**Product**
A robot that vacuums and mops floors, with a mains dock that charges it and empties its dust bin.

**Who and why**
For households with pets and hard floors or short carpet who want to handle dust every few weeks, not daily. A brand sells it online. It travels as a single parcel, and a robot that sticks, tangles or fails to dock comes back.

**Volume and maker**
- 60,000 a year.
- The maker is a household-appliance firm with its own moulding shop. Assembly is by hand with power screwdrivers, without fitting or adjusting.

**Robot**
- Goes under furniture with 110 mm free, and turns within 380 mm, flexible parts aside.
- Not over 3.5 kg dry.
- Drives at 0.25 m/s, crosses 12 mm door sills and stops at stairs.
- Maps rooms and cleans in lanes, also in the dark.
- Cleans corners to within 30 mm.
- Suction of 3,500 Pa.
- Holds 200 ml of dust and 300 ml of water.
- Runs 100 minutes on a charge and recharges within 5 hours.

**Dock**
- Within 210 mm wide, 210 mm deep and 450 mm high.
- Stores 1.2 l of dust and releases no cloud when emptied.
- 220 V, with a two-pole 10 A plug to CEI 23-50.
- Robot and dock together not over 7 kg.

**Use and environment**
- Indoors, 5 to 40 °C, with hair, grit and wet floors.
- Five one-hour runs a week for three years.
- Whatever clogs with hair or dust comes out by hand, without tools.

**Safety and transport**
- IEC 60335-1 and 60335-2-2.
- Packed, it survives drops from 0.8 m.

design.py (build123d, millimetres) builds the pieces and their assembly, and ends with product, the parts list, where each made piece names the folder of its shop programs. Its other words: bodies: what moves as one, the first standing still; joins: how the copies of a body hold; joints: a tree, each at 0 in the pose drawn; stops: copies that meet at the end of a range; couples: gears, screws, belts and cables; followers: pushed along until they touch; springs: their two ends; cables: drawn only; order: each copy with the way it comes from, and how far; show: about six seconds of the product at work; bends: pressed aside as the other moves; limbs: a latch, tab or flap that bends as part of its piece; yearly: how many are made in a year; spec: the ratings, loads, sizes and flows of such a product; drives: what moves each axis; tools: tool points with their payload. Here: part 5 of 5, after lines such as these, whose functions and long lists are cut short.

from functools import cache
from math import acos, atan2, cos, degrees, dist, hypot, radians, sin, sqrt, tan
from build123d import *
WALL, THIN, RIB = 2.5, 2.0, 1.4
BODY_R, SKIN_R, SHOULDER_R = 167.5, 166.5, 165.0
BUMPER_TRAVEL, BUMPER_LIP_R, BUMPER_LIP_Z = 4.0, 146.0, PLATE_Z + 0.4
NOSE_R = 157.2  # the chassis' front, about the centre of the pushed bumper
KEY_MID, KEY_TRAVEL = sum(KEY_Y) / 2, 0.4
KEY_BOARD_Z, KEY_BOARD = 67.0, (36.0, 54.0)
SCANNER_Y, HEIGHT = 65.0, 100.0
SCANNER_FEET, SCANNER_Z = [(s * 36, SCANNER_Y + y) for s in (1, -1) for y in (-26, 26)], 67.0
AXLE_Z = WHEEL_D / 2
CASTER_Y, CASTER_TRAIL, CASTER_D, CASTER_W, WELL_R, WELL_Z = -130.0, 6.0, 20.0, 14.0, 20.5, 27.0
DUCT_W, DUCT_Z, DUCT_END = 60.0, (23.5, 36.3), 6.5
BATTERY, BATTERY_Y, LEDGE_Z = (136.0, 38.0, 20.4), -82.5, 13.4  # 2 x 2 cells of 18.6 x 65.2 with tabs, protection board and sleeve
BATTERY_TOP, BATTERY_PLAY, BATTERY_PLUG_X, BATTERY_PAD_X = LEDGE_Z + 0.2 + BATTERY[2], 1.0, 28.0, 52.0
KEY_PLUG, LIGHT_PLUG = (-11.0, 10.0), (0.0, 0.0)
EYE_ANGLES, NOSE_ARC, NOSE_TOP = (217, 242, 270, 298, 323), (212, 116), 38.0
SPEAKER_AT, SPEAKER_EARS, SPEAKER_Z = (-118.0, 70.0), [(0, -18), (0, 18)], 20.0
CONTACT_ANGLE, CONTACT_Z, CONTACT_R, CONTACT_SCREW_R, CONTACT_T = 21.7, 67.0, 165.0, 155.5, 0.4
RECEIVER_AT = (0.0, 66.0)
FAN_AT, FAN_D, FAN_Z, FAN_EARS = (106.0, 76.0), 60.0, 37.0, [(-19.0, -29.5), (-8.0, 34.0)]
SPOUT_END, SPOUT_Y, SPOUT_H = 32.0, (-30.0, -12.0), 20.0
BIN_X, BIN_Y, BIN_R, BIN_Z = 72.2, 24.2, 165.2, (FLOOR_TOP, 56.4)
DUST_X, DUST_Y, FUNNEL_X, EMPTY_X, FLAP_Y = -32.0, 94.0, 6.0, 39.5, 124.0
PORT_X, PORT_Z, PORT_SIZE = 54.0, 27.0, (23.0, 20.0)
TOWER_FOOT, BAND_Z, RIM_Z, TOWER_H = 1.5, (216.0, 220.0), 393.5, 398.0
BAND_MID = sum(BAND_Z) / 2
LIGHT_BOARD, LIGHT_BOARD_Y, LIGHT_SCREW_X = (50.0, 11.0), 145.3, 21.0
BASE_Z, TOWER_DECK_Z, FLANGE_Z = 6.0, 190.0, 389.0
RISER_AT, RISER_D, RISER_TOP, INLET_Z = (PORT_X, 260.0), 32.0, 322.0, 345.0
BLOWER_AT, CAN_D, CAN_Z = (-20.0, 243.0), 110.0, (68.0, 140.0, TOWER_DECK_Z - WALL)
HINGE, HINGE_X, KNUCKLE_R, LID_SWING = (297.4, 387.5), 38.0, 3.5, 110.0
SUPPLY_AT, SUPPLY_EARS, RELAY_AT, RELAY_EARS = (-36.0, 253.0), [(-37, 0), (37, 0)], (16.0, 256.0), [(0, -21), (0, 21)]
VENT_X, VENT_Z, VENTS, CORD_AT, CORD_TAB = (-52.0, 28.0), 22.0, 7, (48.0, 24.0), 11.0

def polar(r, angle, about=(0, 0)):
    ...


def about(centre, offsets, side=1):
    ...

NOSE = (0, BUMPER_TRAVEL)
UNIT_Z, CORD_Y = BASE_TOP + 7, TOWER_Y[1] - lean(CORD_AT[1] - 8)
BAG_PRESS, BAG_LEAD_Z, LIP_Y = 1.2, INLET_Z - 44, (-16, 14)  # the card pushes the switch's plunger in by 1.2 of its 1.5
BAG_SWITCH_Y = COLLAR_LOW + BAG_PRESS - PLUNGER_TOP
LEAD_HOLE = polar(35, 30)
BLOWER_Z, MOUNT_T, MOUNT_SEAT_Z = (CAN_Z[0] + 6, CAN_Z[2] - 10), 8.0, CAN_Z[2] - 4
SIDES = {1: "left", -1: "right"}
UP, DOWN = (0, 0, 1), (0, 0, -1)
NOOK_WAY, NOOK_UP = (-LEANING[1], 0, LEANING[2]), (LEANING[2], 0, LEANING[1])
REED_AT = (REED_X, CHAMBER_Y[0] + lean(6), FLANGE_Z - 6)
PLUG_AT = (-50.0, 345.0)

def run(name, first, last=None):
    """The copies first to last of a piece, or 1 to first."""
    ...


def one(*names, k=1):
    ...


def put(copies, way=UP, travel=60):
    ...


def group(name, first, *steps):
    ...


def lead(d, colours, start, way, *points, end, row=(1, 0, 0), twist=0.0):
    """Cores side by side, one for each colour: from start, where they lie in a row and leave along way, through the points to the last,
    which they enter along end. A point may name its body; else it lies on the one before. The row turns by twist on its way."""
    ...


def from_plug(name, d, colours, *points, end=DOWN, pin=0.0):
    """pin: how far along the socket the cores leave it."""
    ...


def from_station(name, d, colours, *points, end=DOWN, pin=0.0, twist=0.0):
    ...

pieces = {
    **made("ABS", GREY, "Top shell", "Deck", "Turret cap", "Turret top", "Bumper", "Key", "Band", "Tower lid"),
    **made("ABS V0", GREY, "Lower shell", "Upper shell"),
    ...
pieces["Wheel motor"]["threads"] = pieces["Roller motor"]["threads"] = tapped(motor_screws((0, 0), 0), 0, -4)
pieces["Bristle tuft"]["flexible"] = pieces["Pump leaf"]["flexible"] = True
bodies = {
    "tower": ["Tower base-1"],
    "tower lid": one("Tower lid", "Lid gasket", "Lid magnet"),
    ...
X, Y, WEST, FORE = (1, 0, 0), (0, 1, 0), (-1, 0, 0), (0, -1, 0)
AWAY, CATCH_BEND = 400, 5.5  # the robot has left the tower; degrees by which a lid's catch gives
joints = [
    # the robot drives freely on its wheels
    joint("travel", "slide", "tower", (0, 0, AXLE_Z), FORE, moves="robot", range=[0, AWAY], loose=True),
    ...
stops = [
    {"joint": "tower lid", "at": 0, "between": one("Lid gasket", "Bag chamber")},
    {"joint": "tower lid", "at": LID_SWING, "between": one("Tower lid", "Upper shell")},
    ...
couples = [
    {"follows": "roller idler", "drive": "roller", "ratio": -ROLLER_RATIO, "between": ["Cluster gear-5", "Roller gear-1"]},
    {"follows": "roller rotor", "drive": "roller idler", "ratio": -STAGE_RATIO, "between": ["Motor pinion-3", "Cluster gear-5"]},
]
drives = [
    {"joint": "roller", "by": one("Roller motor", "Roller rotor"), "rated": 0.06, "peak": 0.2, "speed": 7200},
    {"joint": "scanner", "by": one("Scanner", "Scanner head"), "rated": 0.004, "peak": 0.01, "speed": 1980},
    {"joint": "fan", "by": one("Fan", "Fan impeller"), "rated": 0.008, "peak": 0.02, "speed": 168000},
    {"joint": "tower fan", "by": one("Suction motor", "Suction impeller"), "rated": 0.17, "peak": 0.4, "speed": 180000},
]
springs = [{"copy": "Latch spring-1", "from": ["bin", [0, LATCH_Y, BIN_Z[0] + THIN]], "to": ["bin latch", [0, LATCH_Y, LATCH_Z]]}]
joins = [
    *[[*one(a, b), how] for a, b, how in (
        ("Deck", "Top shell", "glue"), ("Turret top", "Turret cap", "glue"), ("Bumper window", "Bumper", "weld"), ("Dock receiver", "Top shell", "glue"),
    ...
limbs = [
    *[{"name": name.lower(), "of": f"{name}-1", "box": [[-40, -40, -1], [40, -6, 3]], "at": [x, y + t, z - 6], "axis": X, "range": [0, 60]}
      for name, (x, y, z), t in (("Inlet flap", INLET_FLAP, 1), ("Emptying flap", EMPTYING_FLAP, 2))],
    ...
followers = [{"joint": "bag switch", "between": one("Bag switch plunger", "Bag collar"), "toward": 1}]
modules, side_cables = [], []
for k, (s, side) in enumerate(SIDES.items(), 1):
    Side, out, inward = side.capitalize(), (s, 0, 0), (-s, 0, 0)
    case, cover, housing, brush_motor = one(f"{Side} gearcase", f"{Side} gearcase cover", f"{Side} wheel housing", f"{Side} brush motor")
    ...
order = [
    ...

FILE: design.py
    group("keys", "Key board-1", put(one("Key switch", "Key switch plunger")), put(one("Key switch", "Key switch plunger", k=2))),
    group("top", "Top shell-1", put(run("Key", 2)), put("Key bezel-1"), put("Deck-1"), put("Turret cap-1"), put("Turret top-1"), put(run("Turret screw", 4), DOWN, 80),
          put("@keys", DOWN, 80), put(run("Key board screw", 2), DOWN, 80), put("Dock receiver-1", FORE, 15),
          *[put(f"Charging contact-{k}", (*polar(1, 90 - s * CONTACT_ANGLE), 0), 30) for k, s in enumerate(SIDES, 1)], put(run("Contact screw", 2), DOWN, 80)),
    group("bumper", "Bumper-1", put("Bumper window-1", FORE, 180)),
    group("filter", "Filter frame-1", put("Filter foam-1", X), put("HEPA filter-1", X), put("Filter gasket-1", WEST)),
    group("bin top", "Tank cover-1", put(run("Pump stud", 2))),
    group("bin lid", "Bin lid-1", put("Bin lid gasket-1", DOWN)),
    group("pump", "Water pump-1", put(run("Nozzle sleeve", 2), DOWN)),
    group("rail", "Water rail-1", put("Tail roller-1", DOWN), put("Caster pin-2", X)),
    group("mop", "Mop plate-1", put("Mop pad-1", DOWN)),
    group("bin", "Bin-1", put(one("Inlet flap", "Emptying flap", "Latch spring")), put("@pump"), put("Bin latch-1"), put("@bin top"), put("@rail", DOWN),
          put("@filter"), put("@bin lid"), put("Bin lid pin-1", WEST), put("Bin lid pin-2", X), put("Fill plug-1"), put("Inlet gasket-1", FORE), put("Outlet gasket-1", X)),
    group("robot", "Chassis-1",
          put(one("Drop switch", "Drop switch plunger"), UP, 80), put(one("Drop switch", "Drop switch plunger", k=2), UP, 80), put(run("Cliff sensor", 4) + run("Wall sensor", 5), UP, 80),
          put(run("Cliff sensor screw", 4), UP, 80),
          put("@roller module", UP, 90), put("Frame pin-1", WEST, 16), put("Frame pin-2", X, 16),
          put("@left arm", UP, 90), put("@right arm", UP, 90), put("Arm pin-1", X), put("Arm pin-2", WEST),
          put(one("Left wheel housing", "Right wheel housing"), UP, 90), put(run("Housing screw", 4), UP, 90), put(run("Wheel spring", 2)),
          put("Bumper strip-1", DOWN), put(run("Bumper switch", 2) + run("Bumper spring", 2) + ["Speaker-1"], UP, 80), put(run("Switch screw", 2) + run("Speaker screw", 2), UP, 80),
          put(["Left brush motor-1", "Brush shaft-1"], UP, 80), put(["Right brush motor-1", "Brush shaft-2"], UP, 80), put(run("Brush motor screw", 4), UP, 80),
          put("Fan seat-1"), put("Fan gasket-1"), put("@fan"), put(run("Fan screw", 2)), put("@bin", Y, 160), put("Bay roof-1"), put(run("Roof screw", 4) + run("Pump leaf", 2)),
          put(run("Leaf screw", 2)),
          put(one("Scanner", "Scanner head")), put(run("Scanner screw", 4)), put("Main board-1"), put(run("Main board screw", 4)),
          put("@top", UP, 100), put(run("Shell screw", 6), DOWN, 80), put("@bumper", FORE, 180), put(run("Strip screw", 6), DOWN),
          put("@caster", DOWN), put(run("Battery pad", 2), DOWN), put("Battery-1", DOWN), put("Battery cover-1", DOWN), put(run("Battery screw", 4), DOWN), put("@guard", DOWN),
          put("@left brush", DOWN), put("@right brush", DOWN), put("@mop", DOWN)),
    group("band", "Band-1", put("Light guide-1", Y, 20), put("Light board-1", Y, 20), put(run("Light board screw", 2), Y, 20)),
    group("lid", "Tower lid-1", put(one("Lid gasket", "Lid magnet"), DOWN)),
    group("holder", "Bag holder-1", put(one("Bag switch", "Bag switch plunger"), NOOK_WAY, 20)),
    group("panel", "Dark panel-1", put("Beacon mask-1", Y)),
    group("chamber", "Bag chamber-1", {"put": ["@holder"], "path": [[-10, 0, 0], [0, 0, 90]]}, put("Elbow-1", X, 80), put("Lid switch-1", FORE)),
    group("hood", "Motor hood-1", put("Upper motor mount-1", DOWN)),
    group("bag", "Bag collar-1", put("Collar ring-1", X), put("Dust bag-1", WEST)),
    {"put": ["Tower base-1"]},
    put([*run("Foot", 4), "Channel cover-1"], DOWN), put(run("Channel screw", 4), DOWN), put("Inlet seal-1", FORE),
    put(one("Power supply", "Motor relay"), UP, 120), put(run("Supply screw", 4), UP, 120), put("Station board-1", UP, 120), put(run("Station board screw", 4), UP, 120),
    put(run("Pin spring", 2), FORE), put(run("Charging pin", 2), FORE), put("@panel", FORE, 80), put(run("Panel screw", 2), Y, 130), put("Seal foam-1", FORE),
    put("Cord bush-1", Y), put("Motor cup-1", UP, 80), put([*run("Cup screw", 3), "Lower motor mount-1"], UP, 90), put("Exhaust filter-1", UP, 90),
    put(one("Suction motor", "Suction impeller"), UP, 90), put("@hood"), put(run("Hood screw", 4)), put("Lower shell-1", UP, 200), put("Riser-1", UP, 200), put("@band", UP, 130),
    put("Upper shell-1", UP, 130), put("@chamber", UP, 220), put([*run("Chamber screw", 3), "Motor filter-1"], UP, 220), put("@bag", NOOK_UP, 200),
    put("@lid"), *[{"put": [f"Hinge pin-{k}"], "path": [[-26 * s, 0, 0], [0, 30, 0]]} for k, s in enumerate(SIDES, 1)],
    put("Mains plug-1"), put("@robot", FORE, 80),
]

# Rails and what hangs on them:
#   mains 220 V 4.5 A: cord, grommet, fused relay module, suction motor; fused power supply
#   20 V 1.2 A from the power supply: station board (beacon, relay coil, light board, lid and bag switches), charging pins, contacts, charger (16.8 V 1 A)
#   14.4 V, 4.4 A at work and 6.9 A at most, from the battery through a fuse of 10 A and the main switch, which the start key or the dock closes:
#     two wheel bridges (0.7 A peak each), roller (2 A) and side brushes (0.3 A each) with their shunts, fan (2.1 A, own driver), converter (0.8 A)
#   5 V 2 A from the step-down converter: scanner and its motor, both switched, water pump, speaker
#   3.3 V 0.8 A from the regulator: controller, radio, gyroscope, encoders, cliff, wall and docking sensors, bumper and drop switches, keys
harnesses = [
    *side_cables,

    # a loop of 45 lets the pack come out of its bay to be unplugged
    from_plug("battery", 2.0, "red white black", (26, -110, 62), (24, -116, 46), (8, -104, 41.5), (-5, -90, 41.5), (5, -77, 41.5), (21, -80, 43),
              (BATTERY_PLUG_X, BATTERY_Y, BATTERY_TOP + 4.4)),
    # the leads of keys, contacts and receiver have 100 of slack: they are plugged while the top shell is held above the chassis
    from_plug("keys", 0.8, "red white blue orange black", (-26, -102, 61), (-46, -96, 62), (-54, -76, 62), (-42, -58, 62), (-22, -62, 60), (-12, -78, 55),
              (KEY_PLUG[0], KEY_MID + KEY_PLUG[1], KEY_BOARD_Z - 6), end=UP),
    from_plug("front", 0.8, "red grey black", (1, -114, 62), (0, -136, 52), (0, NOSE[1] - NOSE_R + 3.7, NOSE_TOP + 12), end=FORE),
    from_plug("fan", 1.2, "red black blue white", (66, -28, 66), (74, 20, 68), (86, 60, 70), (FAN_AT[0] - 14.5, FAN_AT[1], FAN_Z + SPOUT_H + 6.4), end=X),
    from_plug("scanner", 0.9, "red blue orange white black", (20, -30, 63), (20, 10, 62), (16, 30, 64.5), (13, SCANNER_Y - 27, SCANNER_Z - 2.5), end=Y),
    from_plug("dock", 0.8, "red white blue black", (-28, -30, 66), (-44, 16, 71.5), (-45, 100, 68), (-42, 132, 66), (-30, 130, 66), (-30, 112, 67), (-18, 112, 67), (-16, 140, 68),
              (0, SHOULDER_R - WALL - 4.2, RECEIVER_AT[1]), end=Y),
    from_plug("speaker", 0.9, "red black", (-72, -40, 66), (-93, -14, 66), (-95, 44, 56), (-108, 64, 36), (SPEAKER_AT[0] + 13, SPEAKER_AT[1], SPEAKER_Z + 4)),
    lead(5.6, "black", ("tower", PLUG_AT[0] + 14, PLUG_AT[1], 6.85), X, (10, 345, 3), (CORD_AT[0], 328, 18), (CORD_AT[0], CORD_Y + 4, CORD_AT[1]),
         (CORD_AT[0], CORD_Y - 6, CORD_AT[1]), (32, 286, 26), (RELAY_AT[0] + 4, RELAY_AT[1] + 16, UNIT_Z + 12), end=FORE),
    lead(2.2, "brown blue", ("tower", RELAY_AT[0] - 8, RELAY_AT[1] + 8, UNIT_Z + 12), WEST, (SUPPLY_AT[0] + 32, SUPPLY_AT[1] + 11, UNIT_Z + 12), end=WEST, row=UP),
    lead(2.2, "brown blue", ("tower", RELAY_AT[0], RELAY_AT[1] + 4, UNIT_Z + 20), UP, *[(*about(BLOWER_AT, [LEAD_HOLE])[0], CAN_Z[0] + z) for z in (-10, 0, 6, 13)],
         (BLOWER_AT[0] + 36, BLOWER_AT[1] + 3, BLOWER_Z[0] + 18), end=UP),
    from_station("supply", 1.5, "red black", (-33, 220, 58), (SUPPLY_AT[0], SUPPLY_AT[1] - 12, UNIT_Z + 24)),
    from_station("relay", 1.1, "red black", (-4, 224, 58), (RELAY_AT[0], RELAY_AT[1] - 10, UNIT_Z + 20)),
    # these two have 200 of slack, to be fed through the deck while the lower shell is held above the base; they plug in at the light board and the reed
    from_station("light", 1.0, "red white", (-14, 200, 58), (-27, 184, 66), (-28, 181, 124), (-34, 174, 178), (-46, 170, 168), (-50, 164, 130), (-36, 156, 126), (-14, 146, 168),
                 (-3, 143, TOWER_DECK_Z - 6), (-3, 143, TOWER_DECK_Z + 4), (0, LIGHT_BOARD_Y - 0.6, BAND_MID - 4), end=UP, twist=135),
    from_station("lid", 1.0, "grey black", (18, 202, 59), (28, 186, 66), (28, 181, 124), (34, 174, 178), (46, 170, 168), (50, 164, 130), (36, 156, 126), (14, 146, 168),
                 (3, 143, TOWER_DECK_Z - 6), (2, 143.5, TOWER_DECK_Z + 4), (-29, 144.5, 206), (-32, 145, 232), (REED_AT[0], REED_AT[1] - 1.8, REED_AT[2] - 1.8), end=UP),
    # the bag's switch lies in series with the reed: the motor runs only with a bag in and the lid shut
    lead(1.0, "grey grey", ("tower", REED_AT[0] + 5, REED_AT[1] - 1.8, REED_AT[2] - 1.8), DOWN, (-14, 144.5, 330), (24, 144.5, 250), (55, 147.5, 235), (71.6, 153.4, 235),
         (81.1, 161.2, 235), (84.7, 173, 235), (84.7, 190, 235), (84.7, 222, 235), (82, 234, 240), (44, 236, 290), (34.5, 256, BAG_LEAD_Z), (31.5, RISER_AT[1], BAG_LEAD_Z),
         (28, RISER_AT[1], BAG_LEAD_Z), (24, RISER_AT[1], BAG_LEAD_Z + 3), (23.8, RISER_AT[1], INLET_Z + BAG_SWITCH_Y - THIN), end=UP),
]
cables = [core for harness in harnesses for core in harness]

TRIP = 300
ROLLED = {name: degrees(TRIP / radius) for name, radius in (("left wheel", AXLE_Z), ("right wheel", AXLE_Z), ("caster roller", CASTER_D / 2))}
product = {
    "name": "Robot vacuum with emptying dock",
    "yearly": 60000,
    "pieces": pieces,
    "bodies": bodies,
    "joins": joins,
    "joints": joints,
    "stops": stops,
    "couples": couples,
    "followers": followers,
    "springs": springs,
    # the bellows' front end is bonded to the frame's duct and follows it
    "bends": [one("Roller bellows", "Roller frame"), *[one("Pump leaf", "Pump stud", k=k) for k in (1, 2)]],
    "drives": drives,
    "limbs": limbs,
    "tools": [{"on": "Bin-1", "at": [-31, 105, sum(BIN_Z) / 2], "payload_kg": 0.3}],  # the tank's water
    "cables": cables,
    "order": order,
    "show": [
        {"move": {"travel": TRIP, **ROLLED, "left brush": 1080, "right brush": 1080, "roller": 1440, "scanner": 1440, "fan": 2160}, "seconds": 2.5, "steady": True},
        {"move": {"bumper": BUMPER_TRAVEL}, "seconds": 0.3},
        {"move": {"bumper": 0, "caster": 180}, "seconds": 0.3},
        {"move": {"travel": 0, "left wheel": 0, "right wheel": 0, "caster roller": 2 * ROLLED["caster roller"], "left brush": 1800, "right brush": 1800,
                  "roller": 2520, "scanner": 2520, "fan": 3600}, "seconds": 2, "steady": True},
        {"move": {"tower fan": 1440, "emptying flap": 60}, "seconds": 0.7},
        {"move": {"emptying flap": 0, "tower catch": CATCH_BEND}, "seconds": 0.2},
        {"move": {"tower lid": LID_SWING}, "seconds": 0.8},
    ],
    "spec": {"grams": 2940 + 3000, "size": [None, None, TOWER_H], "volts": 220, "run_hours": 1.67,
             "flows": [{"of": "air", "in": [0, DUCT_END - 3, sum(DUCT_Z) / 2], "out": [FAN_AT[0] + SPOUT_END + 4, FAN_AT[1] + sum(SPOUT_Y) / 2, FAN_Z + SPOUT_H / 2],
                        "open": {"inlet flap": 60}},
                       {"of": "air", "in": [PORT_X, FLAP_Y - 10, PORT_Z], "out": [*BLOWER_AT, BLOWER_Z[1] + 2], "open": {"emptying flap": 60}}]},
}
